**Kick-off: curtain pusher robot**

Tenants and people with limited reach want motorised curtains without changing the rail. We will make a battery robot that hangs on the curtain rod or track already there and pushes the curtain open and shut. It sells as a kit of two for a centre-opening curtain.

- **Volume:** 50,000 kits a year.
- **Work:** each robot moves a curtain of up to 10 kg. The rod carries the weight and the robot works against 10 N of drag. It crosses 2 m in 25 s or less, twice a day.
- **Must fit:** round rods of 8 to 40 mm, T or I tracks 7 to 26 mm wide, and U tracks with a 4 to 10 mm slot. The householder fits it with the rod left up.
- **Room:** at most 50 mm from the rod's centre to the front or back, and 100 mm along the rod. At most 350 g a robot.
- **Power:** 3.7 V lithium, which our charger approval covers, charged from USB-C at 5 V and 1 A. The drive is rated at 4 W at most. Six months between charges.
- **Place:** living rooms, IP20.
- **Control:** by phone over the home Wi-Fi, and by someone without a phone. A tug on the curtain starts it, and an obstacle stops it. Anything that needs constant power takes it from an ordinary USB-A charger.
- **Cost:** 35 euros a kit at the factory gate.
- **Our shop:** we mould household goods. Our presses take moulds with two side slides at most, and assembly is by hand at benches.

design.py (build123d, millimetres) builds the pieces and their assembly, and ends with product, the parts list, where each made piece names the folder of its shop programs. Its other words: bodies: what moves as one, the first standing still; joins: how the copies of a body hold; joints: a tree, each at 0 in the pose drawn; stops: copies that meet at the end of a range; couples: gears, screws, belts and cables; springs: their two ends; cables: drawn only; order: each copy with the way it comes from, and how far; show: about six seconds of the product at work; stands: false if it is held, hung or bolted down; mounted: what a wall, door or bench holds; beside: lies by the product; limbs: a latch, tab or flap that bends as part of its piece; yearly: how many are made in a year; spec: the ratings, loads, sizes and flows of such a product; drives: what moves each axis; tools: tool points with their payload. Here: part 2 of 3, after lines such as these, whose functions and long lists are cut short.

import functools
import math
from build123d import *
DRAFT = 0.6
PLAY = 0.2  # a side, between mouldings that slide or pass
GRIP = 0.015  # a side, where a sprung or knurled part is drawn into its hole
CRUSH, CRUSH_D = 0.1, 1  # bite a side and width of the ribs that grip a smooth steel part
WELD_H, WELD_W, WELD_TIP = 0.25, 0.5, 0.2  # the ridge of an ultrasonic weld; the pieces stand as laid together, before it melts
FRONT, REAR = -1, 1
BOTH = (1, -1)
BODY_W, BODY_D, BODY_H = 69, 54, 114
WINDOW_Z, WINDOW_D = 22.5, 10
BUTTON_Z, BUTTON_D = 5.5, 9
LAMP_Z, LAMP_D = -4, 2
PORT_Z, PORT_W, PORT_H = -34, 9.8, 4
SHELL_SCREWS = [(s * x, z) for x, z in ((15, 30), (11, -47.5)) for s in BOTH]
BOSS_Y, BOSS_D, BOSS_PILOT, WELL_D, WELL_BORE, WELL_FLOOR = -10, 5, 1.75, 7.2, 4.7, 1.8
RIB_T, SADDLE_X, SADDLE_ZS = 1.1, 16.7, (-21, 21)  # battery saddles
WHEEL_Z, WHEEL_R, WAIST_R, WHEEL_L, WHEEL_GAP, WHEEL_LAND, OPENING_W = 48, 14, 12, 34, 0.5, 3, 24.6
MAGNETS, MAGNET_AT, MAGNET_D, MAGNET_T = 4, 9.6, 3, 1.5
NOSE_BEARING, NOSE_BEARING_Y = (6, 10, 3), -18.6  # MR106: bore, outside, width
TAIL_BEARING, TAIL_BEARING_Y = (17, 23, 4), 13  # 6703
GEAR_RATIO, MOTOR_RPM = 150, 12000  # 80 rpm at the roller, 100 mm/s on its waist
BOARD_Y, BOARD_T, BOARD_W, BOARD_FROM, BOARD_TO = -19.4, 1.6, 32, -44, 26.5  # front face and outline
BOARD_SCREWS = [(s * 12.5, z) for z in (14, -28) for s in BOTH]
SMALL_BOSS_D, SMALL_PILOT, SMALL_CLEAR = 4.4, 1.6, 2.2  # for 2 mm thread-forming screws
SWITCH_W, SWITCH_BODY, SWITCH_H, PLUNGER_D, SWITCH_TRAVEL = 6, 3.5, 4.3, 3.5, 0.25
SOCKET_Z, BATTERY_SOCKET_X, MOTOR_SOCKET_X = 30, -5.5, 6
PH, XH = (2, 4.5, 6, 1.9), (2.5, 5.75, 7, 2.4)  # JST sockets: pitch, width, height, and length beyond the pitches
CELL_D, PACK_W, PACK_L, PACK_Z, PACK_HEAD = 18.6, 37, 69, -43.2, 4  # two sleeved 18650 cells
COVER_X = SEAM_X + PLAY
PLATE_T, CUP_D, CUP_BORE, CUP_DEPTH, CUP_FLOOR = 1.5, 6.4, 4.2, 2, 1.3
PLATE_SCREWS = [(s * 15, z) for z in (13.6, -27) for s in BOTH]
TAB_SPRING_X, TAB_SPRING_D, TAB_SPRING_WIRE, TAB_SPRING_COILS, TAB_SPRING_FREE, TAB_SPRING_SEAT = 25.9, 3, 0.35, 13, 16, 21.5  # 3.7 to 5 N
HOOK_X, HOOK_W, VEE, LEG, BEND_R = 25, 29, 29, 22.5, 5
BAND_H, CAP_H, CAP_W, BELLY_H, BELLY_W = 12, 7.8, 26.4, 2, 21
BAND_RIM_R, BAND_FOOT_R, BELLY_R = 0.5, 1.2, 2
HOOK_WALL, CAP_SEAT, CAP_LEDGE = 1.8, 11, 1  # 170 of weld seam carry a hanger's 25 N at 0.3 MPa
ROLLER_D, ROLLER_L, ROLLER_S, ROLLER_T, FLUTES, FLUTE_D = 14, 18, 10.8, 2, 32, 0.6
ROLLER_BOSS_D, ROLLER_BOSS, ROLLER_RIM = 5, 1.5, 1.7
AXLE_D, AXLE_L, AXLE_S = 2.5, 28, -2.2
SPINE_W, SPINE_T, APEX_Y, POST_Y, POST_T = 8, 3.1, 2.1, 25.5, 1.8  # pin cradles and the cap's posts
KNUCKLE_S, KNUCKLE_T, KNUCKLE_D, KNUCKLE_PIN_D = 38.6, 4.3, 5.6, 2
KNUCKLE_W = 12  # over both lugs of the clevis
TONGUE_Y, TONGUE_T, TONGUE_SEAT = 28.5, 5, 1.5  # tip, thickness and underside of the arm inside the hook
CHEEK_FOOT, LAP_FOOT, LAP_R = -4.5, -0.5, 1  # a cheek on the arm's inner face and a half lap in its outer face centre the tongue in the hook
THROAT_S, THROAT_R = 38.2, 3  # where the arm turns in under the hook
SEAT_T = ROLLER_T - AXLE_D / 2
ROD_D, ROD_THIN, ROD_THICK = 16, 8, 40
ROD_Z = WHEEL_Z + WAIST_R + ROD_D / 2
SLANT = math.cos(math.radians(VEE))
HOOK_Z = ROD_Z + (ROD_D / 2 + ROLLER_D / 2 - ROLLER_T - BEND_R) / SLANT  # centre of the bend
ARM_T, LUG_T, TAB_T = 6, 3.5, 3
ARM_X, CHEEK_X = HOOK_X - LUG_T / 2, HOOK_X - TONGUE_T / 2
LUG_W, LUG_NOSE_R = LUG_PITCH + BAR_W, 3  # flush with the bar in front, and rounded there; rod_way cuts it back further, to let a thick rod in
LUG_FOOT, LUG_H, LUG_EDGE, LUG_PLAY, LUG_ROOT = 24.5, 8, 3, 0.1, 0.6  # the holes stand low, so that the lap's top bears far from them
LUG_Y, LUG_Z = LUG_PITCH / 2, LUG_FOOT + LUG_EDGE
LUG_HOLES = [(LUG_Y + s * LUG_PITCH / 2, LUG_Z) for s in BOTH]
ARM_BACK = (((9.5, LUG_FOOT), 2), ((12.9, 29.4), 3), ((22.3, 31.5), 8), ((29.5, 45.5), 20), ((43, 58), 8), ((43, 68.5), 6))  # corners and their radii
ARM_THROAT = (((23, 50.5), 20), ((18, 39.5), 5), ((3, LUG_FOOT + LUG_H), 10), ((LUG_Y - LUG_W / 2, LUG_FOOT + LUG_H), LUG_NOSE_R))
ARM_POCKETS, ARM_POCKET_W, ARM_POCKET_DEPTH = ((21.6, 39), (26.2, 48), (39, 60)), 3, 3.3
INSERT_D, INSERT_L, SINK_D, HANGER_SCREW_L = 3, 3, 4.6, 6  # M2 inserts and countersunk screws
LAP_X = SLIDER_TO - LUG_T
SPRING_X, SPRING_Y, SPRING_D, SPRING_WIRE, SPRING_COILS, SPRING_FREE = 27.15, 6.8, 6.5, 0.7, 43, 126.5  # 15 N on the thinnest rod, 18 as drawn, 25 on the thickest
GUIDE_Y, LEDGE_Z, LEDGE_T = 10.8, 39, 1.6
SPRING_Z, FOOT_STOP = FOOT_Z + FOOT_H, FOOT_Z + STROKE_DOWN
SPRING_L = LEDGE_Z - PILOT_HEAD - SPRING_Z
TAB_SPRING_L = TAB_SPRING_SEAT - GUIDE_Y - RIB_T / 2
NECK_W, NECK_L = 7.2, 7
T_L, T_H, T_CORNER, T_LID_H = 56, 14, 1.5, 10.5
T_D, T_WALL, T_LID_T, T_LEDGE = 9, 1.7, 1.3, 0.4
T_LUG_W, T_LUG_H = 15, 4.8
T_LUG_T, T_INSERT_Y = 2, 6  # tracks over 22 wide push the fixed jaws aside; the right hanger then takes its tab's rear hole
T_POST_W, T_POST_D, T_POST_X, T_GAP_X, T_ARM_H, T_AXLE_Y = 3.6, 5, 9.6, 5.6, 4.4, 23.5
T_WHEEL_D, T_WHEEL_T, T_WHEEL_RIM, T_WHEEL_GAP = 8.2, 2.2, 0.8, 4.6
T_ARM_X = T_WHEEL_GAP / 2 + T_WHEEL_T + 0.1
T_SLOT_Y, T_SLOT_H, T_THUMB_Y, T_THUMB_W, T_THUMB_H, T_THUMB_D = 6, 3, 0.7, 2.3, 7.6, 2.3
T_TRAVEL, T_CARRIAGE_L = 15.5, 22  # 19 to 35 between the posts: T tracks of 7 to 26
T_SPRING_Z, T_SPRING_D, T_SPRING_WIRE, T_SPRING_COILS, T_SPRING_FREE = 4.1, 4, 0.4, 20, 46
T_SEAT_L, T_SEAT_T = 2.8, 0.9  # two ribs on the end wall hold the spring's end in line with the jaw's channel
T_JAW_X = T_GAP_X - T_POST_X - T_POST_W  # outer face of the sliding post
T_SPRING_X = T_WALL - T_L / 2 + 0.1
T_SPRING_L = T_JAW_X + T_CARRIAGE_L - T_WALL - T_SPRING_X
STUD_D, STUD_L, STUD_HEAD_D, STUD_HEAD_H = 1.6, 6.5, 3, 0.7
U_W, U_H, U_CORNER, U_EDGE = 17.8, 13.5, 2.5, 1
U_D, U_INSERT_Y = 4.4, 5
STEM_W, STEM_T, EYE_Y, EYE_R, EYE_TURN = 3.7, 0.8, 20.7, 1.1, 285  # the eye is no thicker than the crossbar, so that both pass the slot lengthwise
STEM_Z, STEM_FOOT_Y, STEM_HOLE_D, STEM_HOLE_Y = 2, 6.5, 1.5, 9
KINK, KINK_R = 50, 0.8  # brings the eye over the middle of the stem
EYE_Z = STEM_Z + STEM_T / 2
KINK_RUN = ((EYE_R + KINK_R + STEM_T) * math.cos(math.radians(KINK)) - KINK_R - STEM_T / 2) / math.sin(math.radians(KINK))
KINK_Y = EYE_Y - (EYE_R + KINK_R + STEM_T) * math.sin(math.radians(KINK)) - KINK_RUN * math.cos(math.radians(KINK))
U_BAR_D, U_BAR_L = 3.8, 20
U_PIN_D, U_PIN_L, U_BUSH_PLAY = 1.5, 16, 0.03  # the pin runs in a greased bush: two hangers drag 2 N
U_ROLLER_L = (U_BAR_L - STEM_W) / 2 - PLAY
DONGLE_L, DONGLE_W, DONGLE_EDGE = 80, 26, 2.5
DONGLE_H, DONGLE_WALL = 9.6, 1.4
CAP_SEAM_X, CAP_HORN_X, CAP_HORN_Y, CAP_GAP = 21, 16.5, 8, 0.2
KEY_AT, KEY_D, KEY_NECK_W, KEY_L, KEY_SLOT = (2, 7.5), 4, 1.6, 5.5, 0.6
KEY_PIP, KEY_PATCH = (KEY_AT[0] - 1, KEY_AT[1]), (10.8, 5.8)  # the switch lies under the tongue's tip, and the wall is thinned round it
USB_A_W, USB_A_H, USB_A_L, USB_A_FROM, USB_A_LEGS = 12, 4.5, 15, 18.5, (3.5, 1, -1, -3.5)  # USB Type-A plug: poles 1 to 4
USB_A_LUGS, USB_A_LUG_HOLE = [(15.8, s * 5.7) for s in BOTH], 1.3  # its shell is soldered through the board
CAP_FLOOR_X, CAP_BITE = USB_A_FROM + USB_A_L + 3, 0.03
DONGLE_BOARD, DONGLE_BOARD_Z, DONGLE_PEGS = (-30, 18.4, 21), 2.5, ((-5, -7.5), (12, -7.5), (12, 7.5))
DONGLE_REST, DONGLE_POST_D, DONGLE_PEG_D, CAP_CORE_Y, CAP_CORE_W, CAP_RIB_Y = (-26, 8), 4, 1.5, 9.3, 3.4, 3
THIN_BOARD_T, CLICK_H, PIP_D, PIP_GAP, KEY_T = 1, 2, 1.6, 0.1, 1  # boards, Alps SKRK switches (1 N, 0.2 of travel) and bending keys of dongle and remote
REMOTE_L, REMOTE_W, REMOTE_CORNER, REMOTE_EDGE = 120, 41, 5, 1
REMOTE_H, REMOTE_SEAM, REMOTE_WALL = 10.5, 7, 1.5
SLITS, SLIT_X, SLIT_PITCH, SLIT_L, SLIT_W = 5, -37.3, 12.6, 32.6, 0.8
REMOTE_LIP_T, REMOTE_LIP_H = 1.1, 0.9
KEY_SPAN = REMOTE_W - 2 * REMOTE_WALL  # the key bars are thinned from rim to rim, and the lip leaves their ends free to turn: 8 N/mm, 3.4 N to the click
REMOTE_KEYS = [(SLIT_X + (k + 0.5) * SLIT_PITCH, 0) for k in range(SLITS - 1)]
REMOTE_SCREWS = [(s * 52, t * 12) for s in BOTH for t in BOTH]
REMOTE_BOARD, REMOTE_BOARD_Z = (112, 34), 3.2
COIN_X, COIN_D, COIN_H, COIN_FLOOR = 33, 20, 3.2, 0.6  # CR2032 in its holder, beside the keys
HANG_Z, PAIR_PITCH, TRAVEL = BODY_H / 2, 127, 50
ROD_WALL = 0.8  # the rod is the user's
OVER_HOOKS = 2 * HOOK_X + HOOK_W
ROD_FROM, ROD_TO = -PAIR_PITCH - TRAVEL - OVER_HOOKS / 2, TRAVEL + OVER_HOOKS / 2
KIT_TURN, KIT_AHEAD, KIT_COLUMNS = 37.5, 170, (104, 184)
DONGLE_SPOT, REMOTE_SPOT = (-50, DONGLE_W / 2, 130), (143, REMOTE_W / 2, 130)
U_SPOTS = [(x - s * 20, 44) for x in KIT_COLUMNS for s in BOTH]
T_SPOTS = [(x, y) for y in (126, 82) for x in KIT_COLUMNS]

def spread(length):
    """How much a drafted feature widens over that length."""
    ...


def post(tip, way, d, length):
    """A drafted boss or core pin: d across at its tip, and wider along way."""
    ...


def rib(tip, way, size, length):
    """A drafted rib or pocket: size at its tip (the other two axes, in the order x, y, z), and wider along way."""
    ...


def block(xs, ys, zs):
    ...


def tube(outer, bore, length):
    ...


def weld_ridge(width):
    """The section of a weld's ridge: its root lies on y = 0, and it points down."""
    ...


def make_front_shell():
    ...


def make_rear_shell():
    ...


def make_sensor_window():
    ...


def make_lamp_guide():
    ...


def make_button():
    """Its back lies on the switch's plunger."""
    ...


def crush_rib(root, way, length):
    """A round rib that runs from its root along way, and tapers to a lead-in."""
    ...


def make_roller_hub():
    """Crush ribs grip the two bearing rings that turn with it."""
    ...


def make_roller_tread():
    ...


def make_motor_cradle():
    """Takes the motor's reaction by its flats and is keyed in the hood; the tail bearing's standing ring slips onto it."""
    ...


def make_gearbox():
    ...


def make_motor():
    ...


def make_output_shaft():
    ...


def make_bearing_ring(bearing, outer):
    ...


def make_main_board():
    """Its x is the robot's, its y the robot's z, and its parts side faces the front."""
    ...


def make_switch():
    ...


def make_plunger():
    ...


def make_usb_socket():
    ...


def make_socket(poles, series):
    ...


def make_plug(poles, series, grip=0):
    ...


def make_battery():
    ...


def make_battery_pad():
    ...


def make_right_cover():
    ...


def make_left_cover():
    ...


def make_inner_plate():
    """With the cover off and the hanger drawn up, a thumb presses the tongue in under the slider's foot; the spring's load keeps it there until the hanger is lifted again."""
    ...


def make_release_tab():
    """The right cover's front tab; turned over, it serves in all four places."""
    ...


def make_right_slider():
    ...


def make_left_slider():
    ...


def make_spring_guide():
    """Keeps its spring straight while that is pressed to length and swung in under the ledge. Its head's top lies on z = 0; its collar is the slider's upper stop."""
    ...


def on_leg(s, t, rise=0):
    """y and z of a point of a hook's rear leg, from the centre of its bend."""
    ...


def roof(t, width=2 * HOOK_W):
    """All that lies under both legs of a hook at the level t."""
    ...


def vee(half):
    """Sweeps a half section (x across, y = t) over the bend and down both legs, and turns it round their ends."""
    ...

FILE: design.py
def dome(width, foot, top):
    """Half section of the cap; it leans in from its rim by more than the legs slope, so that the tips leave the mould."""
    with BuildSketch() as half:
        with BuildLine():
            Bezier((width / 2, foot), (width / 2 - 0.42 * (top - foot), foot + 0.75 * (top - foot)), (0.24 * width, top), (0, top))
            Polyline((0, top), (0, CAP_SEAT), (width / 2, CAP_SEAT))
            if foot > CAP_SEAT:
                Line((width / 2, CAP_SEAT), (width / 2, foot))
        make_face()
    return half.sketch


def roller_pocket(side):
    thrust = ROLLER_S + ROLLER_L / 2 + ROLLER_BOSS + PLAY
    corners = [(APEX_Y + 0.1, 0), on_leg(thrust, -2 * BELLY_H), on_leg(thrust, BAND_H), (APEX_Y - 0.2, BAND_H + BEND_R)]
    with BuildPart() as pocket:
        with BuildSketch(Plane.YZ):
            Polygon(*[(side * y, z) for y, z in corners][::side], align=None)
        extrude(amount=ROLLER_D / 2 + 0.5, both=True)
    return pocket.part


def arm_seat(side):
    """The slot for the arm's tongue; in the front leg it is only a core."""
    length = 20 if side == REAR else 4
    with BuildPart() as slot:
        add(rib((0, side * (TONGUE_Y - PLAY + length / 2), -16), (0, 0, 1), (TONGUE_T + 0.05, length), 30))
        add(roof(TONGUE_SEAT), mode=Mode.SUBTRACT)
    return slot.part


def clevis_gap():
    """Opens the hook's floor from where the arm's throat leaves it."""
    return rib((0, on_leg(THROAT_S - THROAT_R - 1, TONGUE_SEAT)[0] + 5, -16), (0, 0, 1), (TONGUE_T + 0.05, 10), 30)


def make_hook_carrier():
    w, belly = HOOK_W / 2, BELLY_W / 2
    with BuildSketch() as outside:
        Polygon((0, -BELLY_H), (belly, -BELLY_H), (belly + BELLY_H, 0), (w - 0.2, 0), (w, BAND_H), (0, BAND_H), align=None)
        for corner, radius in (((w, BAND_H), BAND_RIM_R), ((w, 0), BAND_FOOT_R), ((belly, -BELLY_H), BELLY_R)):
            fillet(outside.vertices().sort_by_distance(corner)[0], radius)
    with BuildSketch() as hollow:
        ledge, seat = CAP_W / 2 - CAP_LEDGE, CAP_SEAT - WELD_H
        Polygon((0, 0), (belly - 0.7, 0), (ledge - 0.2, 2), (ledge, seat), (CAP_W / 2 + PLAY, seat), (CAP_W / 2 + PLAY, BAND_H + 1), (0, BAND_H + 1), align=None)
    with BuildPart() as spine:
        add(rib((0, 0, BAND_H), (0, 0, -1), (SPINE_W - 0.3, 4 * HOOK_W), HOOK_W))
        add(roof(SPINE_T), mode=Mode.INTERSECT)
    with BuildPart() as room:
        add(vee(hollow.sketch))
        add(spine.part, mode=Mode.SUBTRACT)
    with BuildPart() as cradles:
        Box(AXLE_D + PLAY, 2 * on_leg(AXLE_S + AXLE_L + PLAY, SEAT_T + AXLE_D)[0], HOOK_W)
        add(roof(SEAT_T), mode=Mode.SUBTRACT)
    with BuildPart() as carrier:
        add(vee(outside.sketch))
        with BuildSketch(Plane.YZ):
            with Locations(on_leg(KNUCKLE_S - 1, KNUCKLE_T)):
                SlotCenterToCenter(2, KNUCKLE_D, rotation=-VEE)
        extrude(amount=KNUCKLE_W / 2, both=True)
        add(room.part, mode=Mode.SUBTRACT)
        add([roller_pocket(side) for side in BOTH], mode=Mode.SUBTRACT)
        add([cradles.part, arm_seat(FRONT), arm_seat(REAR)], mode=Mode.SUBTRACT)
        add(clevis_gap(), mode=Mode.SUBTRACT)
        with Locations(Plane((0, *on_leg(KNUCKLE_S, KNUCKLE_T)), z_dir=(1, 0, 0))):
            Cylinder(KNUCKLE_PIN_D / 2, KNUCKLE_W + 1, mode=Mode.SUBTRACT)
    return carrier.part


def make_hook_cap():
    with BuildSketch() as ridge:
        with Locations(((CAP_W - CAP_LEDGE) / 2, CAP_SEAT)):
            add(weld_ridge(WELD_W))
    with BuildPart() as posts:  # their tips melt onto the rollers' pins, and hold them down in their cradles
        add(rib((0, 0, 0), (0, 0, 1), (POST_T, 2 * APEX_Y + 3.6), HOOK_W))
        add([rib((0, s * POST_Y, -10), (0, 0, 1), (SPINE_W - 1, POST_T - 0.2), HOOK_W) for s in BOTH])
        add(roof(SEAT_T + AXLE_D), mode=Mode.SUBTRACT)
    with BuildPart() as room:
        add(vee(dome(CAP_W - 2.8, CAP_SEAT, BAND_H + CAP_H - HOOK_WALL)))
        add(posts.part, mode=Mode.SUBTRACT)
    with BuildPart() as cap:
        add(vee(dome(CAP_W, BAND_H, BAND_H + CAP_H)))
        add(room.part, mode=Mode.SUBTRACT)
        add(posts.part & roof(CAP_SEAT + 2))
        add(vee(ridge.sketch))
    return cap.part


def make_hook_roller():
    with BuildPart() as roller:
        with BuildSketch():
            Circle(ROLLER_D / 2 + 0.05)
            with PolarLocations(ROLLER_D / 2 + 0.1, FLUTES, start_angle=180 / FLUTES):
                Circle(FLUTE_D / 2, mode=Mode.SUBTRACT)
        extrude(amount=ROLLER_L / 2, taper=DRAFT)
        add(post((0, 0, ROLLER_RIM / 2), (0, 0, 1), ROLLER_D - 2 * ROLLER_RIM - 0.3, ROLLER_L), mode=Mode.SUBTRACT)
        add(post((0, 0, ROLLER_L / 2 + ROLLER_BOSS), (0, 0, -1), ROLLER_BOSS_D, ROLLER_L / 2 + ROLLER_BOSS))
        add(post((0, 0, 0), (0, 0, 1), AXLE_D + PLAY, ROLLER_L), mode=Mode.SUBTRACT)
        mirror(about=Plane.XY)
    return roller.part


def lap_room():
    """What the slider's tab takes of an arm's thickness."""
    return block((ARM_X, LAP_X), (-BODY_D, LUG_Y + LUG_W / 2 + PLAY), (LUG_FOOT - 2, LUG_FOOT + 2 * LUG_H))


def rod_way():
    """The arm's mouth: cuts back the lap's nose, so that the thickest rod passes between it and the end of the front roller."""
    y, z = on_leg(ROLLER_S + ROLLER_L / 2, ROLLER_T - ROLLER_D / 2, HOOK_Z)
    return Solid.make_cylinder(ROD_THICK + 2 * PLAY, 4 * ARM_T, Plane((ARM_X - ARM_T, -y, z), z_dir=(1, 0, 0)))


def lap_bevel(face, foot, width):
    """Takes off the lower edge of a lug, which would meet the blend at the tab's root. In a hanger's axes: y up, z away from the tab."""
    with BuildPart() as bevel:
        with BuildSketch(Plane.YZ):
            Polygon((foot - 0.1, face - 0.1), (foot + LUG_ROOT + 0.1, face - 0.1), (foot - 0.1, face + LUG_ROOT + 0.1), align=None)
        extrude(amount=width / 2, both=True)
    return bevel.part


@functools.cache
def make_right_arm():
    tip = (TONGUE_Y - on_leg(0, TONGUE_SEAT)[0]) / SLANT
    top = CAP_SEAT - WELD_H - 0.1
    head = [on_leg(LEG + HOOK_W / 2, top, HOOK_Z), on_leg(tip + 0.2, top, HOOK_Z), on_leg(tip, TONGUE_SEAT, HOOK_Z)]
    throat = ((on_leg(THROAT_S, TONGUE_SEAT, HOOK_Z), THROAT_R), *ARM_THROAT)
    with BuildPart() as arm:
        with BuildSketch(Plane.YZ.offset(ARM_X)) as outline:
            Polygon((LUG_Y - LUG_W / 2, LUG_FOOT), *[at for at, _ in ARM_BACK], *head, *[at for at, _ in throat], align=None)
            for at, radius in ARM_BACK + throat:
                fillet(outline.vertices().sort_by_distance(at)[0], radius)
        extrude(amount=ARM_T, taper=DRAFT)
        with BuildSketch(Plane.YZ.offset(ARM_X)):  # cheek
            Polygon(*[on_leg(s, t, HOOK_Z) for s, t in ((LEG, CHEEK_FOOT), (3 * LEG, CHEEK_FOOT), (3 * LEG, 2 * BAND_H), (LEG, 2 * BAND_H))], align=None)
            add(outline.sketch_local, mode=Mode.INTERSECT)
        extrude(amount=CHEEK_X - ARM_X, taper=DRAFT)
        add([lap_room(), rod_way()], mode=Mode.SUBTRACT)
        with Locations(Plane.YZ.shift_origin((0, LUG_Y, 0))):
            add(lap_bevel(LAP_X, LUG_FOOT, LUG_W + 2 * PLAY), mode=Mode.SUBTRACT)
        with BuildSketch(Plane((HOOK_X + TONGUE_T / 2, *on_leg(3 * LEG, LAP_FOOT, HOOK_Z)), (1, 0, 0), Vector(0, -1, 0).rotate(Axis.X, -VEE))):  # half lap for the hook's clevis
            RectangleRounded(ARM_T, 2 * BAND_H, LAP_R, align=Align.MIN)
        extrude(amount=2 * LEG, mode=Mode.SUBTRACT)
        with BuildSketch(Plane.YZ.offset(CHEEK_X)):
            for a, b in zip(ARM_POCKETS, ARM_POCKETS[1:]):
                run = Vector(b) - Vector(a)
                with Locations(Vector(a) + run / 2):
                    SlotOverall(run.length - 1.2, ARM_POCKET_W, rotation=math.degrees(math.atan2(run.Y, run.X)))
        extrude(amount=ARM_X + ARM_POCKET_DEPTH - CHEEK_X, taper=2, mode=Mode.SUBTRACT)
        with BuildSketch(Plane.YZ.offset(ARM_X)):
            with Locations(*LUG_HOLES):
                Circle(INSERT_D / 2)
            with Locations(on_leg(KNUCKLE_S, KNUCKLE_T, HOOK_Z)):
                Circle(KNUCKLE_PIN_D / 2)
        extrude(amount=ARM_T, both=True, mode=Mode.SUBTRACT)
    return arm.part


def make_left_arm():
    with BuildPart() as arm:
        add(make_right_arm().mirror(Plane.YZ))
    return arm.part


def make_hanger_spring():
    return tube(SPRING_D, SPRING_D - 2 * SPRING_WIRE, SPRING_L)


def make_tab_spring():
    return tube(TAB_SPRING_D, TAB_SPRING_D - 2 * TAB_SPRING_WIRE, TAB_SPRING_L)


def jaw_outline(side):
    """Post and arm of the T hanger's fixed jaw (1) or sliding jaw (-1)."""
    foot, top = T_LID_H if side > 0 else T_LID_H - 1, T_AXLE_Y + T_ARM_H / 2
    corners = [(T_POST_X, foot), (T_POST_X + T_POST_W, foot), (T_POST_X + T_POST_W, top), (T_ARM_X, top), (T_ARM_X, top - T_ARM_H), (T_POST_X, top - T_ARM_H)]
    with BuildSketch(Plane.XY.offset(T_D / 2)) as jaw:
        Polygon(*[(T_GAP_X + side * x, y) for x, y in corners][::side], align=None)
        fillet(jaw.vertices().group_by(Axis.Y)[-1].sort_by(Axis.X)[::side][-1], 0.8)
    return jaw.sketch


def stud_hole(side):
    return Solid.make_cylinder(STUD_D / 2 - 0.01, STUD_L, Plane((T_GAP_X + side * (T_ARM_X - 1), T_AXLE_Y, T_D / 2), z_dir=(side, 0, 0)))


def t_lid_outline(play):
    gap_from, gap_to = T_JAW_X - T_TRAVEL, T_JAW_X + T_POST_W
    with BuildSketch() as lid:
        with Locations((0, T_WALL - T_LEDGE - play)):
            Rectangle(T_L - 2 * (T_WALL - T_LEDGE - play), T_LID_H - T_WALL + T_LEDGE + 2 * play, align=(Align.CENTER, Align.MIN))
        with Locations(((gap_from + gap_to) / 2, T_LID_H)):
            Rectangle(gap_to - gap_from + 2 * play - 0.1, T_H - T_LID_H + play, align=(Align.CENTER, Align.MIN))
    return lid.sketch


def t_box_pockets():
    floor, top = T_WALL, T_LID_H - T_LEDGE
    return [rib((0, (floor + top) / 2 + 0.05, floor), (0, 0, 1), (T_L - 2 * T_WALL - 0.2, top - floor - 0.1), T_D),
            rib((T_JAW_X + (T_POST_W - T_TRAVEL) / 2, T_H - 2, floor), (0, 0, 1), (T_TRAVEL + T_POST_W, 6), T_D)]


def hanger_neck(x, y):
    """Stands out behind a track hanger, with its insert at x, y."""
    with BuildPart() as neck:
        add(rib((x, y - LUG_EDGE + LUG_H / 2, -NECK_L), (0, 0, 1), (NECK_W, LUG_H), NECK_L + 0.5))
        with Locations((x, 0)):
            add(lap_bevel(-NECK_L, y - LUG_EDGE, 2 * NECK_W), mode=Mode.SUBTRACT)
        with Locations(Plane((x, y, -NECK_L), z_dir=(0, 0, -1))):
            Hole(INSERT_D / 2, depth=INSERT_L + 1)
        add(post((x, y, 0), (0, 0, -1), INSERT_D - 0.5, NECK_L), mode=Mode.SUBTRACT)
    return neck.part


def make_t_hanger_box():
    with BuildPart() as box:
        with BuildSketch(Plane.XY.offset(T_D / 2)):
            RectangleRounded(T_L, T_H, T_CORNER, align=(Align.CENTER, Align.MIN))
        extrude(amount=T_D / 2, both=True, taper=DRAFT)
        add(hanger_neck(T_GAP_X, T_INSERT_Y))
        add(block((-T_LUG_W / 2, T_LUG_W / 2), (-T_LUG_H, T_WALL / 2), (T_D / 2 - T_LUG_T, T_D / 2)))  # finger grip
        extrude(jaw_outline(1), amount=T_POST_D / 2, both=True)
        add(t_box_pockets(), mode=Mode.SUBTRACT)
        seat_top = T_SPRING_Z + T_SPRING_D / 2
        with Locations(*[(0, T_SLOT_Y + s * (T_SPRING_D / 2 + PLAY + T_SEAT_T / 2)) for s in BOTH]):
            add(rib((T_SPRING_X + (T_SEAT_L - T_WALL / 2) / 2, 0, seat_top), (0, 0, -1), (T_SEAT_L + T_WALL / 2, T_SEAT_T), seat_top - T_WALL / 2))
        extrude(Plane.XY.offset(T_D - T_LID_T) * t_lid_outline(0.15), amount=T_LID_T, mode=Mode.SUBTRACT)
        add(stud_hole(1), mode=Mode.SUBTRACT)
        add(rib((T_L / 4 - T_WALL, (T_H + T_LID_H) / 2 - 0.2, T_D / 2 - 0.3), (0, 0, -1), (T_L / 2, RIB_T), T_D), mode=Mode.SUBTRACT)  # cores the top bar from behind
    return box.part


def make_t_hanger_lid():
    with BuildPart() as lid:
        with BuildSketch(Plane.XY.offset(T_D - T_LID_T)):
            add(t_lid_outline(0))
            with Locations((T_JAW_X + T_POST_W + PLAY, T_SLOT_Y)):
                Rectangle(T_L, T_SLOT_H, align=(Align.MAX, Align.CENTER), mode=Mode.SUBTRACT)
        extrude(amount=T_LID_T)
        end = T_L / 2 - T_WALL
        for y, start in ((T_WALL - T_LEDGE / 2, -end), (T_LID_H - T_LEDGE / 2, T_JAW_X + T_POST_W + 1)):
            extrude(Plane.YZ.shift_origin((0, y, T_D - T_LID_T)).offset(start) * weld_ridge(T_LEDGE - 0.05), amount=end - start, dir=(1, 0, 0))
    return lid.part


def t_spring_channel():
    return rib((T_JAW_X + T_CARRIAGE_L / 2 - T_WALL, T_SLOT_Y, T_SPRING_Z + T_SPRING_D / 2 + PLAY), (0, 0, -1), (T_CARRIAGE_L, T_SPRING_D + 2 * PLAY), T_D)


def make_t_hanger_jaw():
    front = T_D - T_LID_T - PLAY
    with BuildPart() as jaw:
        with BuildSketch(Plane.XY.offset(T_D / 2)) as carriage:
            with Locations((T_JAW_X, T_WALL + PLAY + 0.1)):
                Rectangle(T_CARRIAGE_L, T_LID_H - T_WALL - 2 * PLAY - 0.5, align=(Align.MIN, Align.MIN))
        extrude(amount=front - T_D / 2)
        extrude(carriage.sketch, amount=T_WALL + PLAY - T_D / 2)
        extrude(jaw_outline(-1), amount=T_POST_D / 2, both=True)
        add(t_spring_channel(), mode=Mode.SUBTRACT)
        with BuildSketch(Plane.XZ.offset(-T_SLOT_Y)):  # the thumb piece's neck and gusset
            Polygon((T_JAW_X - T_THUMB_W, front - 1), (T_JAW_X + T_POST_W, front - 1), (T_JAW_X + T_POST_W, T_D), (T_JAW_X - PLAY, T_D + T_THUMB_D), (T_JAW_X - T_THUMB_W, T_D + T_THUMB_D), align=None)
        extrude(amount=T_SLOT_H / 2 - PLAY, both=True)
        add(block((T_JAW_X - T_THUMB_W, T_JAW_X - PLAY), (T_THUMB_Y, T_THUMB_Y + T_THUMB_H), (T_D + WELD_H + PLAY, T_D + T_THUMB_D)))
        add(stud_hole(-1), mode=Mode.SUBTRACT)
    return jaw.part


def make_t_hanger_wheel():
    """Its wide face, toward the track's web, lies on z = 0."""
    with BuildPart() as wheel:
        with BuildSketch(Plane.XZ):
            Polygon((STUD_HEAD_D / 2 + PLAY, 0), (T_WHEEL_D / 2, 0), (T_WHEEL_D / 2, T_WHEEL_RIM), (T_ARM_H / 2 + 0.3, T_WHEEL_T), (STUD_D / 2 + 0.1, T_WHEEL_T),
                    (STUD_D / 2 + 0.1, STUD_HEAD_H + 0.15), (STUD_HEAD_D / 2 + PLAY, STUD_HEAD_H + 0.15), align=None)
        revolve()
    return wheel.part


def make_wheel_stud():
    with BuildPart() as stud:
        Cylinder(STUD_HEAD_D / 2, STUD_HEAD_H, align=(Align.CENTER, Align.CENTER, Align.MIN))
        Cylinder(STUD_D / 2, STUD_L, align=(Align.CENTER, Align.CENTER, Align.MIN))
        chamfer(stud.edges().sort_by(Axis.Z)[-1], 0.2)
    return stud.part


def make_jaw_spring():
    return tube(T_SPRING_D, T_SPRING_D - 2 * T_SPRING_WIRE, T_SPRING_L)


def make_u_hanger_stem():
    with BuildPart() as stem:
        with BuildSketch(Plane.YZ.offset(-STEM_W / 2)):
            with Locations((KINK_Y, STEM_Z + STEM_T)):
                Rectangle(KINK_Y - STEM_FOOT_Y, STEM_T, align=(Align.MAX, Align.MAX))
        extrude(amount=STEM_W)
        end, kink = stem.faces().sort_by(Axis.Y)[-1], Axis((0, KINK_Y, STEM_Z + STEM_T + KINK_R), (1, 0, 0))
        run = Vector(0, KINK_RUN, 0).rotate(Axis.X, KINK)
        revolve(end, kink, KINK)
        extrude(end.rotate(kink, KINK), amount=KINK_RUN, dir=run.normalized())
        revolve(end.rotate(kink, KINK).translate(run), Axis((0, EYE_Y, EYE_Z), (-1, 0, 0)), EYE_TURN)
        with Locations((0, STEM_HOLE_Y, STEM_Z)):
            Hole(STEM_HOLE_D / 2)
    return stem.part


def make_u_hanger_bush():
    return tube(2 * (EYE_R + GRIP), U_PIN_D + U_BUSH_PLAY, STEM_W)


def u_block_body():
    with BuildPart() as piece:
        with BuildSketch(Plane.XY.offset(STEM_Z)) as outline:
            Rectangle(U_W, U_H, align=(Align.CENTER, Align.MIN))
            fillet(outline.vertices().group_by(Axis.Y)[-1], U_CORNER)
            fillet(outline.vertices().group_by(Axis.Y)[0], U_EDGE + 0.2)
        extrude(amount=-STEM_Z, taper=DRAFT)
        extrude(outline.sketch, amount=U_D - STEM_Z, taper=DRAFT)
        fillet(piece.edges().group_by(Axis.Z)[-1], U_EDGE)
        add(hanger_neck(0, U_INSERT_Y))
    return piece.part


def make_u_hanger_block():
    with BuildPart() as piece:
        add(u_block_body())
        add(make_u_hanger_stem(), mode=Mode.SUBTRACT)
    return piece.part


def make_u_hanger_roller():
    with BuildPart() as roller:
        Cone(U_BAR_D / 2, (U_BAR_D - spread(U_ROLLER_L)) / 2, U_ROLLER_L, align=(Align.CENTER, Align.CENTER, Align.MIN))
        fillet(roller.edges().sort_by(Axis.Z)[-1], 0.5)
        Hole(U_PIN_D / 2 - 2 * GRIP, depth=(U_PIN_L - STEM_W) / 2 - PLAY)
    return roller.part


def dongle_half(inset, side):
    """The dongle's body, or the room in it, above (1) or below (-1) its seam."""
    with BuildPart() as half:
        with BuildSketch(Plane.XY.offset(DONGLE_H / 2)):
            SlotOverall(DONGLE_L - 2 * inset, DONGLE_W - 2 * inset)
        extrude(amount=side * (DONGLE_H / 2 - inset), taper=DRAFT)
        fillet(half.edges().group_by(Axis.Z)[-1 if side > 0 else 0], DONGLE_EDGE - inset)
    return half.part


def cap_side(shift):
    """All on the cap's side of its seam, which swings back to a horn at each edge."""
    edge, x, horn = DONGLE_W / 2 + 0.2, CAP_SEAM_X + shift, CAP_HORN_X + shift
    with BuildPart() as beyond:
        with BuildSketch(Plane.XY.offset(-1)):
            with BuildLine():
                for s in BOTH:
                    Bezier((x, s * CAP_HORN_Y), (x, s * (CAP_HORN_Y + 2.5)), (horn, s * (edge - 3)), (horn, s * edge))
                Line((x, -CAP_HORN_Y), (x, CAP_HORN_Y))
                Polyline((horn, edge), (DONGLE_L, edge), (DONGLE_L, -edge), (horn, -edge))
            make_face()
        extrude(amount=DONGLE_H + 2)
    return beyond.part


def dongle_shell(side):
    with BuildPart() as room:
        add(dongle_half(DONGLE_WALL, side))
        add(cap_side(-DONGLE_WALL - 0.2), mode=Mode.SUBTRACT)
    with BuildPart() as shell:
        add(dongle_half(0, side))
        add([cap_side(0), room.part], mode=Mode.SUBTRACT)
        with Locations((CAP_SEAM_X, 0, DONGLE_H / 2)):
            Box(6, USB_A_W + 0.2, USB_A_H + 0.2, mode=Mode.SUBTRACT)
    return shell.part

def make_dongle_base():
    with BuildPart() as base:
        add(dongle_shell(-1))
        add([post((x, y, DONGLE_BOARD_Z), (0, 0, -1), DONGLE_POST_D, DONGLE_BOARD_Z - 1) for x, y in DONGLE_PEGS])
        add([post((x, y, DONGLE_H / 2 + 1.5), (0, 0, -1), DONGLE_PEG_D, DONGLE_H / 2 + 1.5 - DONGLE_BOARD_Z) for x, y in DONGLE_PEGS])
        add([rib((DONGLE_REST[0], s * DONGLE_REST[1], DONGLE_BOARD_Z), (0, 0, -1), (RIB_T, 3), DONGLE_BOARD_Z - 1) for s in BOTH])
    return base.part


def make_dongle_top():
    board = DONGLE_BOARD_Z + THIN_BOARD_T
    with BuildPart() as ridge:
        for edge, mode in ((-1, Mode.ADD), (1, Mode.SUBTRACT)):
            for z, width in ((DONGLE_H / 2, WELD_W), (DONGLE_H / 2 - WELD_H, WELD_TIP)):
                with BuildSketch(Plane.XY.offset(z)):
                    SlotOverall(DONGLE_L - DONGLE_WALL - edge * width, DONGLE_W - DONGLE_WALL - edge * width)
            loft(ruled=True, mode=mode)
        split(bisect_by=Plane.YZ.offset(CAP_HORN_X - 0.5), keep=Keep.BOTTOM)
    with BuildPart() as top:
        add(dongle_shell(1))
        add(ridge.part)
        add(rib((KEY_AT[0] + KEY_D / 2 + 0.4, KEY_AT[1], DONGLE_H - KEY_T), (0, 0, -1), KEY_PATCH, DONGLE_WALL), mode=Mode.SUBTRACT)
        add([post((x, y, board), (0, 0, 1), DONGLE_POST_D, DONGLE_H - 1 - board) for x, y in DONGLE_PEGS])
        add([post((x, y, DONGLE_H - DONGLE_WALL), (0, 0, -1), DONGLE_PEG_D + PLAY, DONGLE_H) for x, y in DONGLE_PEGS], mode=Mode.SUBTRACT)
        with BuildSketch(Plane.XY.offset(DONGLE_H)):  # keyhole slit round the button's tongue
            with Locations(KEY_AT):
                Circle(KEY_D / 2 + KEY_SLOT)
                Rectangle(KEY_L, KEY_NECK_W + 2 * KEY_SLOT, align=(Align.MIN, Align.CENTER))
                Circle(KEY_D / 2, mode=Mode.SUBTRACT)
                Rectangle(KEY_L, KEY_NECK_W, align=(Align.MIN, Align.CENTER), mode=Mode.SUBTRACT)
        extrude(amount=-DONGLE_WALL - 0.2, mode=Mode.SUBTRACT)
        add(post((*KEY_PIP, board + CLICK_H + PIP_GAP), (0, 0, 1), PIP_D, DONGLE_H - board - CLICK_H - 0.8))
    return top.part


def dongle_cap_pockets():
    return [rib((CAP_FLOOR_X, 0, DONGLE_H / 2), (-1, 0, 0), (USB_A_W + PLAY, USB_A_H + PLAY), 20),
            *[rib((CAP_FLOOR_X - 5, s * CAP_CORE_Y, DONGLE_H / 2), (-1, 0, 0), (CAP_CORE_W, USB_A_H), 20) for s in BOTH]]


def make_dongle_cap():
    run = (DONGLE_L - DONGLE_W) / 2 - CAP_HORN_X
    r = (DONGLE_W - spread(run)) / 2
    with BuildPart() as cap:
        with BuildSketch():
            with BuildLine():
                side = Line((CAP_HORN_X - 1, DONGLE_W / 2), (DONGLE_L / 2 - r, r))
                TangentArc(side @ 1, (DONGLE_L / 2 - r, -r), tangent=side % 1)
                Polyline((DONGLE_L / 2 - r, -r), (CAP_HORN_X - 1, -DONGLE_W / 2), side @ 0)
            make_face()
        extrude(amount=DONGLE_H, dir=(0, 0, 1))
        add(rib((DONGLE_L / 2 + 1, 0, DONGLE_H / 2), (-1, 0, 0), (2 * DONGLE_W, DONGLE_H - spread(27)), 26), mode=Mode.INTERSECT)
        fillet([e for e in cap.edges() if e.center().X > CAP_HORN_X and abs(e.center().Z - DONGLE_H / 2) > 1], DONGLE_EDGE)
        add(cap_side(CAP_GAP), mode=Mode.INTERSECT)
        add(dongle_cap_pockets(), mode=Mode.SUBTRACT)
        with Locations(*[(0, s * CAP_RIB_Y, DONGLE_H / 2 + t * (USB_A_H / 2 - CAP_BITE + CRUSH_D / 2)) for s in BOTH for t in BOTH]):
            add(crush_rib((CAP_FLOOR_X, 0, 0), (-1, 0, 0), USB_A_L / 2))
    return cap.part


def make_dongle_board():
    start, end, width = DONGLE_BOARD
    with BuildPart() as board:
        with BuildSketch() as outline:
            with Locations((start, 0)):
                Rectangle(end - start, width, align=(Align.MIN, Align.CENTER))
            chamfer(outline.vertices().group_by(Axis.X)[-1], 3)
            with Locations(*DONGLE_PEGS):
                Circle(DONGLE_PEG_D / 2 + 0.1, mode=Mode.SUBTRACT)
            with Locations(*USB_A_LUGS):
                Circle(USB_A_LUG_HOLE / 2, mode=Mode.SUBTRACT)
        extrude(amount=THIN_BOARD_T)
    return board.part


def make_usb_plug():
    middle, board = DONGLE_H / 2, DONGLE_BOARD_Z + THIN_BOARD_T
    with BuildPart() as plug:
        add(block((USB_A_FROM, USB_A_FROM + USB_A_L), (-USB_A_W / 2, USB_A_W / 2), (middle - USB_A_H / 2, middle + USB_A_H / 2)))
        add(block((CAP_SEAM_X + 3, DONGLE_L), (0.3 - USB_A_W / 2, USB_A_W / 2 - 0.3), (middle, middle + USB_A_H / 2 - 0.3)), mode=Mode.SUBTRACT)
        add([block((USB_A_FROM - 3, USB_A_FROM + 1), (y - 0.4, y + 0.4), (board, board + 0.3)) for y in USB_A_LEGS])
        for x, y in USB_A_LUGS:
            add(block((x - 0.8, USB_A_FROM + 1), (y - 0.15, y + 0.15), (board, board + 2.5)))
            add(block((x - 0.5, x + 0.5), (y - 0.15, y + 0.15), (DONGLE_BOARD_Z - 0.5, board)))
    return plug.part


def remote_tray(height):
    """A shallow tray that stands on z = 0 and is open at that height; a negative height hangs it down."""
    with BuildPart() as tray:
        with BuildSketch(Plane.XY.offset(height)):
            RectangleRounded(REMOTE_L, REMOTE_W, REMOTE_CORNER)
        extrude(amount=-height, taper=DRAFT)
        fillet(tray.edges().group_by(Axis.Z)[0 if height > 0 else -1], REMOTE_EDGE)
        with BuildSketch(Plane.XY.offset(height)):
            RectangleRounded(REMOTE_L - 2 * REMOTE_WALL, REMOTE_W - 2 * REMOTE_WALL, REMOTE_CORNER - REMOTE_WALL)
        extrude(amount=math.copysign(REMOTE_WALL, height) - height, taper=DRAFT, mode=Mode.SUBTRACT)
    return tray.part


def make_remote_base():
    with BuildPart() as base:
        add(remote_tray(REMOTE_SEAM))
        add([post((x, y, REMOTE_BOARD_Z), (0, 0, -1), CUP_D + 0.2, REMOTE_BOARD_Z - 1) for x, y in REMOTE_SCREWS])
        add([rib((x, y, REMOTE_BOARD_Z), (0, 0, -1), (RIB_T, REMOTE_BOARD[1] - 6), REMOTE_BOARD_Z - 1) for x, y in REMOTE_KEYS])
        with Locations(*[Plane((x, y, 0), z_dir=(0, 0, -1)) for x, y in REMOTE_SCREWS]):
            CounterBoreHole(SMALL_CLEAR / 2, CUP_BORE / 2, CUP_DEPTH, depth=2 * CUP_DEPTH)
    return base.part


def make_remote_face():
    """Its outer face lies on z = 0. Five slits free four bars, which bend down onto the switches."""
    board = REMOTE_BOARD_Z + THIN_BOARD_T - REMOTE_H
    with BuildPart() as face:
        add(remote_tray(REMOTE_SEAM - REMOTE_H))
        for inset, depth in ((REMOTE_WALL - PLAY, REMOTE_H - REMOTE_SEAM - REMOTE_WALL), (REMOTE_WALL + PLAY, -REMOTE_LIP_H)):  # lip inside the base's rim, and its root
            with BuildSketch(Plane.XY.offset(REMOTE_SEAM - REMOTE_H)):
                for edge, mode in ((inset, Mode.ADD), (REMOTE_WALL + PLAY + REMOTE_LIP_T, Mode.SUBTRACT)):
                    RectangleRounded(REMOTE_L - 2 * edge, REMOTE_W - 2 * edge, REMOTE_CORNER - edge, mode=mode)
            extrude(amount=depth)
        add(rib((SLIT_X + (SLITS - 1) * SLIT_PITCH / 2, 0, -KEY_T), (0, 0, -1), (SLITS * SLIT_PITCH, KEY_SPAN), REMOTE_H), mode=Mode.SUBTRACT)
        add([post((x, y, board), (0, 0, 1), SMALL_BOSS_D, -board - 1) for x, y in REMOTE_SCREWS])
        add([post((x, y, -1.2), (0, 0, -1), SMALL_PILOT - spread(2.5), REMOTE_H) for x, y in REMOTE_SCREWS], mode=Mode.SUBTRACT)
        add([post((x, y, board + CLICK_H + PIP_GAP), (0, 0, 1), PIP_D, -board - CLICK_H - 0.8) for x, y in REMOTE_KEYS])
        with BuildSketch():
            with Locations(*[(SLIT_X + k * SLIT_PITCH, 0) for k in range(SLITS)]):
                SlotOverall(SLIT_L, SLIT_W, rotation=90)
        extrude(amount=-REMOTE_WALL, mode=Mode.SUBTRACT)
    return face.part


def make_remote_board():
    with BuildPart() as board:
        with BuildSketch():
            RectangleRounded(*REMOTE_BOARD, 2)
            with Locations(*REMOTE_SCREWS):
                Circle(SMALL_CLEAR / 2, mode=Mode.SUBTRACT)
        extrude(amount=THIN_BOARD_T)
    return board.part


def make_coin_holder():
    """Open at two sides, to lift the cell out."""
    with BuildPart() as holder:
        Box(COIN_D + 6, 0.8 * COIN_D, COIN_FLOOR + 0.75 * COIN_H, align=(Align.CENTER, Align.CENTER, Align.MIN))
        with Locations((0, 0, COIN_FLOOR)):
            Cylinder(COIN_D / 2, COIN_H, align=(Align.CENTER, Align.CENTER, Align.MIN), mode=Mode.SUBTRACT)
    return holder.part


def make_rod():
    return tube(ROD_D, ROD_D - 2 * ROD_WALL, ROD_TO - ROD_FROM)


def make_tapping_screw(d, length):
    """Pan head, cross recess; the shank points to -z."""
    with BuildPart() as screw:
        Cylinder(0.95 * d, 0.8 * d, align=(Align.CENTER, Align.CENTER, Align.MIN))
        fillet(screw.edges().sort_by(Axis.Z)[-1], 0.3 * d)
        with BuildSketch(Plane.XZ):
            Polygon((0, 0), (d / 2, 0), (d / 2, 0.8 * d - length), (0.2, -length), (0, -length), align=None)
        revolve()
        with Locations((0, 0, 0.8 * d)):
            Box(d, 0.25 * d, 0.9 * d, mode=Mode.SUBTRACT)
            Box(0.25 * d, d, 0.9 * d, mode=Mode.SUBTRACT)
    return screw.part


def make_hanger_screw():
    """ISO 10642 M2 x 6."""
    with BuildPart() as screw:
        with BuildSketch(Plane.XZ):
            Polygon((0, 0), (2.24, 0), (1, -1.24), (1, -HANGER_SCREW_L), (0, -HANGER_SCREW_L), align=None)
        revolve()
        with BuildSketch():
            RegularPolygon(0.75, 6)
        extrude(amount=-0.9, mode=Mode.SUBTRACT)
    return screw.part


def make_insert():
    with BuildPart() as insert:
        Cylinder(INSERT_D / 2, INSERT_L, align=(Align.CENTER, Align.CENTER, Align.MAX))
        Hole(1)
    return insert.part


def make_knuckle_pin():
    """ISO 8751 coiled pin, as fitted."""
    with BuildPart() as pin:
        add(make_pin(KNUCKLE_PIN_D + GRIP, KNUCKLE_W))
        Hole(0.3 * KNUCKLE_PIN_D)
    return pin.part


def make_pin(d, length):
    with BuildPart() as pin:
        Cylinder(d / 2, length, align=(Align.CENTER, Align.CENTER, Align.MIN))
        chamfer(pin.edges().filter_by(GeomType.CIRCLE), 0.1 * d if length > d else 0.15)
    return pin.part


def facing(at, way, across=None):
    return Plane(at, x_dir=across, z_dir=way).location


# Where things sit in a robot
ROBOTS = [Pos(x, 0, HANG_Z) for x in (0, -PAIR_PITCH)]
SIDES = [Pos(), Rot(0, 0, 180)]  # right and left, for what is the same front and rear
DRIVE = facing((0, 0, WHEEL_Z), (0, 1, 0), (1, 0, 0))
BOARD_FRONT = facing((0, BOARD_Y, 0), (0, -1, 0), (1, 0, 0))
BOARD_BACK = facing((0, BOARD_Y + BOARD_T, SOCKET_Z), (0, 1, 0), (1, 0, 0))
TABS = [Pos(), Rot(180, 0, 0), Rot(0, 180, 0), Rot(0, 0, 180)]  # right front, right rear, left front, left rear
HOOKS = [Pos(s * HOOK_X, 0, HOOK_Z) for s in BOTH]
LEGS = [turn * facing((0, *on_leg(0, ROLLER_T)), Vector(0, 1, 0).rotate(Axis.X, -VEE), (1, 0, 0)) for turn in (Rot(0, 0, 180), Pos())]
PAD_AT = facing((0, CELL_D / 2, 0), (0, 1, 0), (1, 0, 0))

# Where the rest of the kit lies
KIT = Rot(0, 0, KIT_TURN) * Pos(0, -KIT_AHEAD) * Rot(90, 0, 0)
T_HANGERS = [KIT * Pos(x, y) for x, y in T_SPOTS]
T_WHEELS = [facing((T_GAP_X + s * T_WHEEL_GAP / 2, T_AXLE_Y, T_D / 2), (s, 0, 0)) for s in BOTH]
U_HANGERS = [KIT * Pos(x, y) for x, y in U_SPOTS]
U_AXLE = facing((0, EYE_Y, EYE_Z), (1, 0, 0))
DONGLE, REMOTE = KIT * Pos(*DONGLE_SPOT), KIT * Pos(*REMOTE_SPOT)
ROD_AT = Pos(0, 0, HANG_Z + ROD_Z)


def in_both(piece, *places):
    """A copy at each of these places in each robot."""
    return [robot * place * piece for robot in ROBOTS for place in places or [Pos()]]


if __name__ == "__main__":
    small_screw, insert = make_tapping_screw(2, 6), make_insert()
    t_box, t_lid, t_jaw, t_wheel, stud, jaw_spring = make_t_hanger_box(), make_t_hanger_lid(), make_t_hanger_jaw(), make_t_hanger_wheel(), make_wheel_stud(), make_jaw_spring()
    u_block, u_stem, u_bush, u_roller, u_pin = make_u_hanger_block(), make_u_hanger_stem(), make_u_hanger_bush(), make_u_hanger_roller(), make_pin(U_PIN_D, U_PIN_L)
    assembly = Compound(children=[
        ROD_AT * facing((ROD_FROM, 0, 0), (1, 0, 0)) * make_rod(),  # Rod-1
        *in_both(make_front_shell()),  # Front shell
        *in_both(make_rear_shell()),  # Rear shell
        *in_both(make_tapping_screw(2.2, 9.5), *[facing((x, BOSS_Y + WELL_FLOOR, z), (0, 1, 0)) for x, z in SHELL_SCREWS]),  # Shell screw
        *in_both(make_sensor_window(), BOARD_FRONT * Pos(0, WINDOW_Z)),  # Sensor window
        *in_both(make_lamp_guide(), BOARD_FRONT * Pos(0, LAMP_Z)),  # Lamp guide
        *in_both(make_button(), BOARD_FRONT * Pos(0, BUTTON_Z, SWITCH_H)),  # Button
        *in_both(make_main_board(), BOARD_FRONT * Pos(0, 0, -BOARD_T)),  # Main board
        *in_both(small_screw, *[facing((x, BOARD_Y + BOARD_T, z), (0, 1, 0)) for x, z in BOARD_SCREWS]),  # Board screw
        *in_both(make_switch(), BOARD_FRONT * Pos(0, BUTTON_Z)),  # Switch
        *in_both(make_plunger(), BOARD_FRONT * Pos(0, BUTTON_Z)),  # Switch plunger
        *in_both(make_usb_socket(), BOARD_FRONT * Pos(0, PORT_Z)),  # Charging socket
        *in_both(make_socket(3, XH), BOARD_BACK * Pos(BATTERY_SOCKET_X, 0)),  # Battery socket
        *in_both(make_plug(3, XH), BOARD_BACK * Pos(BATTERY_SOCKET_X, 0)),  # Battery plug
        *in_both(make_socket(2, PH), BOARD_BACK * Pos(MOTOR_SOCKET_X, 0)),  # Motor socket
        *in_both(make_plug(2, PH), BOARD_BACK * Pos(MOTOR_SOCKET_X, 0)),  # Motor plug
        *in_both(make_battery(), Pos(0, 0, PACK_Z)),  # Battery
        *in_both(make_battery_pad(), PAD_AT),  # Battery pad
        *in_both(make_motor(), DRIVE),  # Motor
        *in_both(make_gearbox(), DRIVE),  # Gearbox
        *in_both(make_output_shaft(), DRIVE),  # Output shaft
        *in_both(make_motor_cradle(), DRIVE),  # Motor cradle
        *in_both(make_roller_hub(), DRIVE),  # Roller hub
        *in_both(make_roller_tread(), DRIVE),  # Roller tread
        *in_both(make_pin(MAGNET_D, MAGNET_T), *[DRIVE * at * Pos(0, 0, -WHEEL_L / 2) for at in PolarLocations(MAGNET_AT, MAGNETS).locations]),  # Magnet
        *in_both(make_bearing_ring(NOSE_BEARING, False), DRIVE * Pos(0, 0, NOSE_BEARING_Y)),  # Nose bearing inner
        *in_both(make_bearing_ring(NOSE_BEARING, True), DRIVE * Pos(0, 0, NOSE_BEARING_Y)),  # Nose bearing outer
        *in_both(make_bearing_ring(TAIL_BEARING, False), DRIVE * Pos(0, 0, TAIL_BEARING_Y)),  # Tail bearing inner
        *in_both(make_bearing_ring(TAIL_BEARING, True), DRIVE * Pos(0, 0, TAIL_BEARING_Y)),  # Tail bearing outer
        *in_both(make_right_cover()),  # Right cover
        *in_both(make_left_cover()),  # Left cover
        *in_both(make_inner_plate(), *SIDES),  # Inner plate
        *in_both(small_screw, *[side * facing((COVER_X + CUP_DEPTH, y, z), (-1, 0, 0)) for side in SIDES for y, z in PLATE_SCREWS]),  # Plate screw
        *in_both(make_release_tab(), *TABS),  # Release tab
        *in_both(make_tab_spring(), *[tab * facing((TAB_SPRING_X, -TAB_SPRING_SEAT, 0), (0, 1, 0)) for tab in TABS]),  # Tab spring
        *in_both(make_right_slider()),  # Right slider
        *in_both(make_left_slider()),  # Left slider
        *in_both(make_hanger_spring(), *[Pos(s * SPRING_X, FRONT * SPRING_Y, SPRING_Z) for s in BOTH]),  # Hanger spring
        *in_both(make_spring_guide(), *[Pos(s * SPRING_X, FRONT * SPRING_Y, LEDGE_Z) * side for s, side in zip(BOTH, SIDES)]),  # Spring guide
        *in_both(make_right_arm()),  # Right arm
        *in_both(make_left_arm()),  # Left arm
        *in_both(insert, *[facing((s * LAP_X, y, z), (-s, 0, 0)) for s in BOTH for y, z in LUG_HOLES]),  # Arm insert
        *in_both(make_hanger_screw(), *[facing((s * (LAP_X - TAB_T), y, z), (-s, 0, 0)) for s in BOTH for y, z in LUG_HOLES]),  # Hanger screw
        *in_both(make_hook_carrier(), *HOOKS),  # Hook carrier
        *in_both(make_hook_cap(), *HOOKS),  # Hook cap
        *in_both(make_hook_roller(), *[hook * leg * Pos(0, 0, ROLLER_S) for hook in HOOKS for leg in LEGS]),  # Hook roller
        *in_both(make_pin(AXLE_D, AXLE_L), *[hook * leg * Pos(0, 0, AXLE_S) for hook in HOOKS for leg in LEGS]),  # Roller pin
        *in_both(make_knuckle_pin(), *[hook * facing((-KNUCKLE_W / 2, *on_leg(KNUCKLE_S, KNUCKLE_T)), (1, 0, 0)) for hook in HOOKS]),  # Knuckle pin
        *[at * t_box for at in T_HANGERS],  # T hanger box
        *[at * Pos(0, 0, WELD_H) * t_lid for at in T_HANGERS],  # T hanger lid
        *[at * t_jaw for at in T_HANGERS],  # T hanger jaw
        *[at * place * t_wheel for at in T_HANGERS for place in T_WHEELS],  # T hanger wheel
        *[at * place * stud for at in T_HANGERS for place in T_WHEELS],  # Wheel stud
        *[at * facing((T_SPRING_X, T_SLOT_Y, T_SPRING_Z), (1, 0, 0)) * jaw_spring for at in T_HANGERS],  # Jaw spring
        *[at * facing((T_GAP_X, T_INSERT_Y, -NECK_L), (0, 0, -1)) * insert for at in T_HANGERS],  # T hanger insert
        *[at * u_block for at in U_HANGERS],  # U hanger block
        *[at * u_stem for at in U_HANGERS],  # U hanger stem
        *[at * U_AXLE * Pos(0, 0, -U_PIN_L / 2) * u_pin for at in U_HANGERS],  # U hanger pin
        *[at * U_AXLE * turn * Pos(0, 0, STEM_W / 2 + PLAY) * u_roller for at in U_HANGERS for turn in (Pos(), Rot(180, 0, 0))],  # U hanger roller
        *[at * U_AXLE * Pos(0, 0, -STEM_W / 2) * u_bush for at in U_HANGERS],  # U hanger bush
        *[at * facing((0, U_INSERT_Y, -NECK_L), (0, 0, -1)) * insert for at in U_HANGERS],  # U hanger insert
        DONGLE * make_dongle_base(),  # Dongle base-1
        DONGLE * Pos(0, 0, WELD_H) * make_dongle_top(),  # Dongle top-1
        DONGLE * make_dongle_cap(),  # Dongle cap-1
        DONGLE * Pos(0, 0, DONGLE_BOARD_Z) * make_dongle_board(),  # Dongle board-1
        DONGLE * make_usb_plug(),  # Dongle plug-1
        REMOTE * make_remote_base(),  # Remote base-1
        REMOTE * Pos(0, 0, REMOTE_H) * make_remote_face(),  # Remote face-1
        REMOTE * Pos(0, 0, REMOTE_BOARD_Z) * make_remote_board(),  # Remote board-1
        REMOTE * Pos(COIN_X, 0, REMOTE_BOARD_Z + THIN_BOARD_T) * make_coin_holder(),  # Coin holder-1
        REMOTE * Pos(COIN_X, 0, REMOTE_BOARD_Z + THIN_BOARD_T + COIN_FLOOR) * make_pin(COIN_D, COIN_H),  # Coin cell-1
        *[REMOTE * facing((x, y, CUP_DEPTH), (0, 0, -1)) * make_tapping_screw(2, 6.5) for x, y in REMOTE_SCREWS],  # Remote screw
    ])


def made(name, material, finish="white plastic"):
    return {name: {"folder": name.lower().replace(" ", "_"), "material": material, "finish": finish}}


def bought(name, *pieces, **facts):
    return {piece: {"bought": name, **facts} for piece in pieces}


def named(piece, k, each=1):
    """The names of the k-th set of copies of a piece."""
    return [f"{piece}-{k * each + i + 1}" for i in range(each)]


def one(k, *pieces):
    return [f"{piece}-{k + 1}" for piece in pieces]


def put(copies, way=None, travel=None, **how):
    return {"put": copies, **({"from": list(way), "travel": travel} if way else {}), **how}


def group(name, *steps):
    return {"group": name, "steps": list(steps)}


def point(place, *at):
    return list((place * Pos(*at)).position)


def way(place, *direction):
    return list((place * Pos(*direction)).position - place.position)


def joint(name, kind, on, moves, place, at, axis, **more):
    return {"name": name, "type": kind, "on": on, "moves": moves, "at": point(place, *at), "axis": way(place, *axis), **more}


GEAR_MOTOR = "planetary gearbox motor 16 mm, 10 V, 4 W, 150:1, 80 rpm, 0.2 N m, double-D shaft"
WHEEL_RPM, RATED_NM, PEAK_NM = MOTOR_RPM / GEAR_RATIO, 0.2, 0.35
CURTAIN_KG, PULL = 10, 10
TURNS = 360 / (math.tau * WAIST_R)  # degrees of the drive roller for a millimetre of travel
pieces = {
    **bought("curtain rod 16 x 0.8, aluminium", "Rod", material="aluminium", finish="aluminium"),
    **made("Front shell", "ABS"), **made("Rear shell", "ABS"), **made("Button", "ABS"),
    **made("Sensor window", "PC", "black plastic"), **made("Lamp guide", "PC", "dark grey plastic"),
    **made("Main board", "FR4", "green"), **made("Battery pad", "foam", "black foam"),
    **bought("TAPPING 2.2x9.5", "Shell screw"), **bought("TAPPING 2x6", "Board screw", "Plate screw"), **bought("TAPPING 2x6.5", "Remote screw"),
    **bought("SMD push switch, 6 mm, 1.6 N, 50 mA", "Switch", "Switch plunger", material="PA6", finish="black plastic"),
    **bought("USB-C socket, upright, 5 V 1 A", "Charging socket", material="stainless steel", finish="blackened steel", grams=0.7),
    **bought("JST XH socket, 3 poles, 3 A", "Battery socket", material="PA6", finish="ivory plastic"),
    **bought("JST XH plug, 3 poles, keyed, 3 A", "Battery plug", material="PA6", finish="ivory plastic"),
    **bought("JST PH socket, 2 poles, 2 A", "Motor socket", material="PA6", finish="ivory plastic"),
    **bought("JST PH plug, 2 poles, 2 A", "Motor plug", material="PA6", finish="ivory plastic"),
    **bought("lithium battery pack 3.7 V 4000 mAh, 2 x 18650 with protection board and thermistor", "Battery", finish="blue plastic", grams=90),
    **bought(GEAR_MOTOR, "Motor", material="steel", finish="zinc steel", grams=12),
    **bought(GEAR_MOTOR, "Gearbox", material="steel", finish="steel", grams=15),
    **bought(GEAR_MOTOR, "Output shaft", material="steel C45", finish="steel", grams=1),
    **made("Motor cradle", "acetal (POM)", "black plastic"), **made("Roller hub", "PA6-GF30"), **made("Roller tread", "TPE", "#e4e4e2 rubber"),
    **bought("MAGNET 3x1.5", "Magnet"),
    **bought("ball bearing MR106-2Z, 6 x 10 x 3", "Nose bearing inner", "Nose bearing outer", material="bearing steel 100Cr6", finish="steel", grams=0.35),
    **bought("ball bearing 6703-2Z, 17 x 23 x 4", "Tail bearing inner", "Tail bearing outer", material="bearing steel 100Cr6", finish="steel", grams=2),
    **made("Right cover", "ABS"), **made("Left cover", "ABS"), **made("Inner plate", "ABS"), **made("Release tab", "ABS"),
    **made("Right slider", "PA6-GF30"), **made("Left slider", "PA6-GF30"), **made("Spring guide", "ABS"),
    **made("Hanger spring", "spring steel", "steel"), **made("Tab spring", "spring steel", "steel"), **made("Jaw spring", "spring steel", "steel"),
    **made("Right arm", "PA6-GF30"), **made("Left arm", "PA6-GF30"),
    **bought("INSERT M2x3", "Arm insert", "T hanger insert", "U hanger insert"),
    **bought("ISO10642 M2x6", "Hanger screw"),  # with a locking patch
    **made("Hook carrier", "ABS"), **made("Hook cap", "ABS"), **made("Hook roller", "acetal (POM)", "grey plastic"),
    **bought("ISO2338 2.5x28", "Roller pin"), **bought("axle pin 1.5 x 16, hardened, nickel-plated, knurled at both ends", "U hanger pin", material="steel C45", finish="nickel"),
    **bought("coiled spring pin ISO 8751 2 x 12, light duty", "Knuckle pin", material="stainless steel", finish="stainless steel"),
    **made("T hanger box", "ABS"), **made("T hanger lid", "ABS"), **made("T hanger jaw", "acetal (POM)"), **made("T hanger wheel", "acetal (POM)"),
    **made("Wheel stud", "stainless steel 304", "stainless steel"),
    **made("U hanger block", "PA6-GF30"), **made("U hanger stem", "stainless steel 304", "stainless steel"), **made("U hanger roller", "acetal (POM)"),
    **bought("bronze tube bush 1.5 x 2.2 x 3.7, greased", "U hanger bush", material="bronze", finish="bronze", grams=0.07),
    **made("Dongle base", "ABS"), **made("Dongle top", "ABS"), **made("Dongle cap", "ABS"), **made("Dongle board", "FR4", "green"),
    **bought("USB-A plug for a board, with through-hole shell lugs, 5 V", "Dongle plug", material="steel", finish="nickel", grams=1.5),
    **made("Remote base", "ABS"), **made("Remote face", "ABS"), **made("Remote board", "FR4", "green"),
    **bought("CR2032 holder for a board", "Coin holder", material="PA6", finish="black plastic"),
    **bought("coin cell CR2032, 3 V", "Coin cell", material="stainless steel", finish="stainless steel", grams=3),
}
bodies = {"rod": ["Rod-1"]}
joins, joints, stops, couples, springs, cables, drives, tools, loads, work, beside, limbs = ([] for _ in range(12))
order = [put(["Rod-1"])]
UNITS = ("main", "second")[:len(ROBOTS)]
OFF_ROD = TRAVEL + OVER_HOOKS + 1  # travel at which a robot has left the rod's end
X, Y, Z = Vector(1, 0, 0), Vector(0, 1, 0), Vector(0, 0, 1)
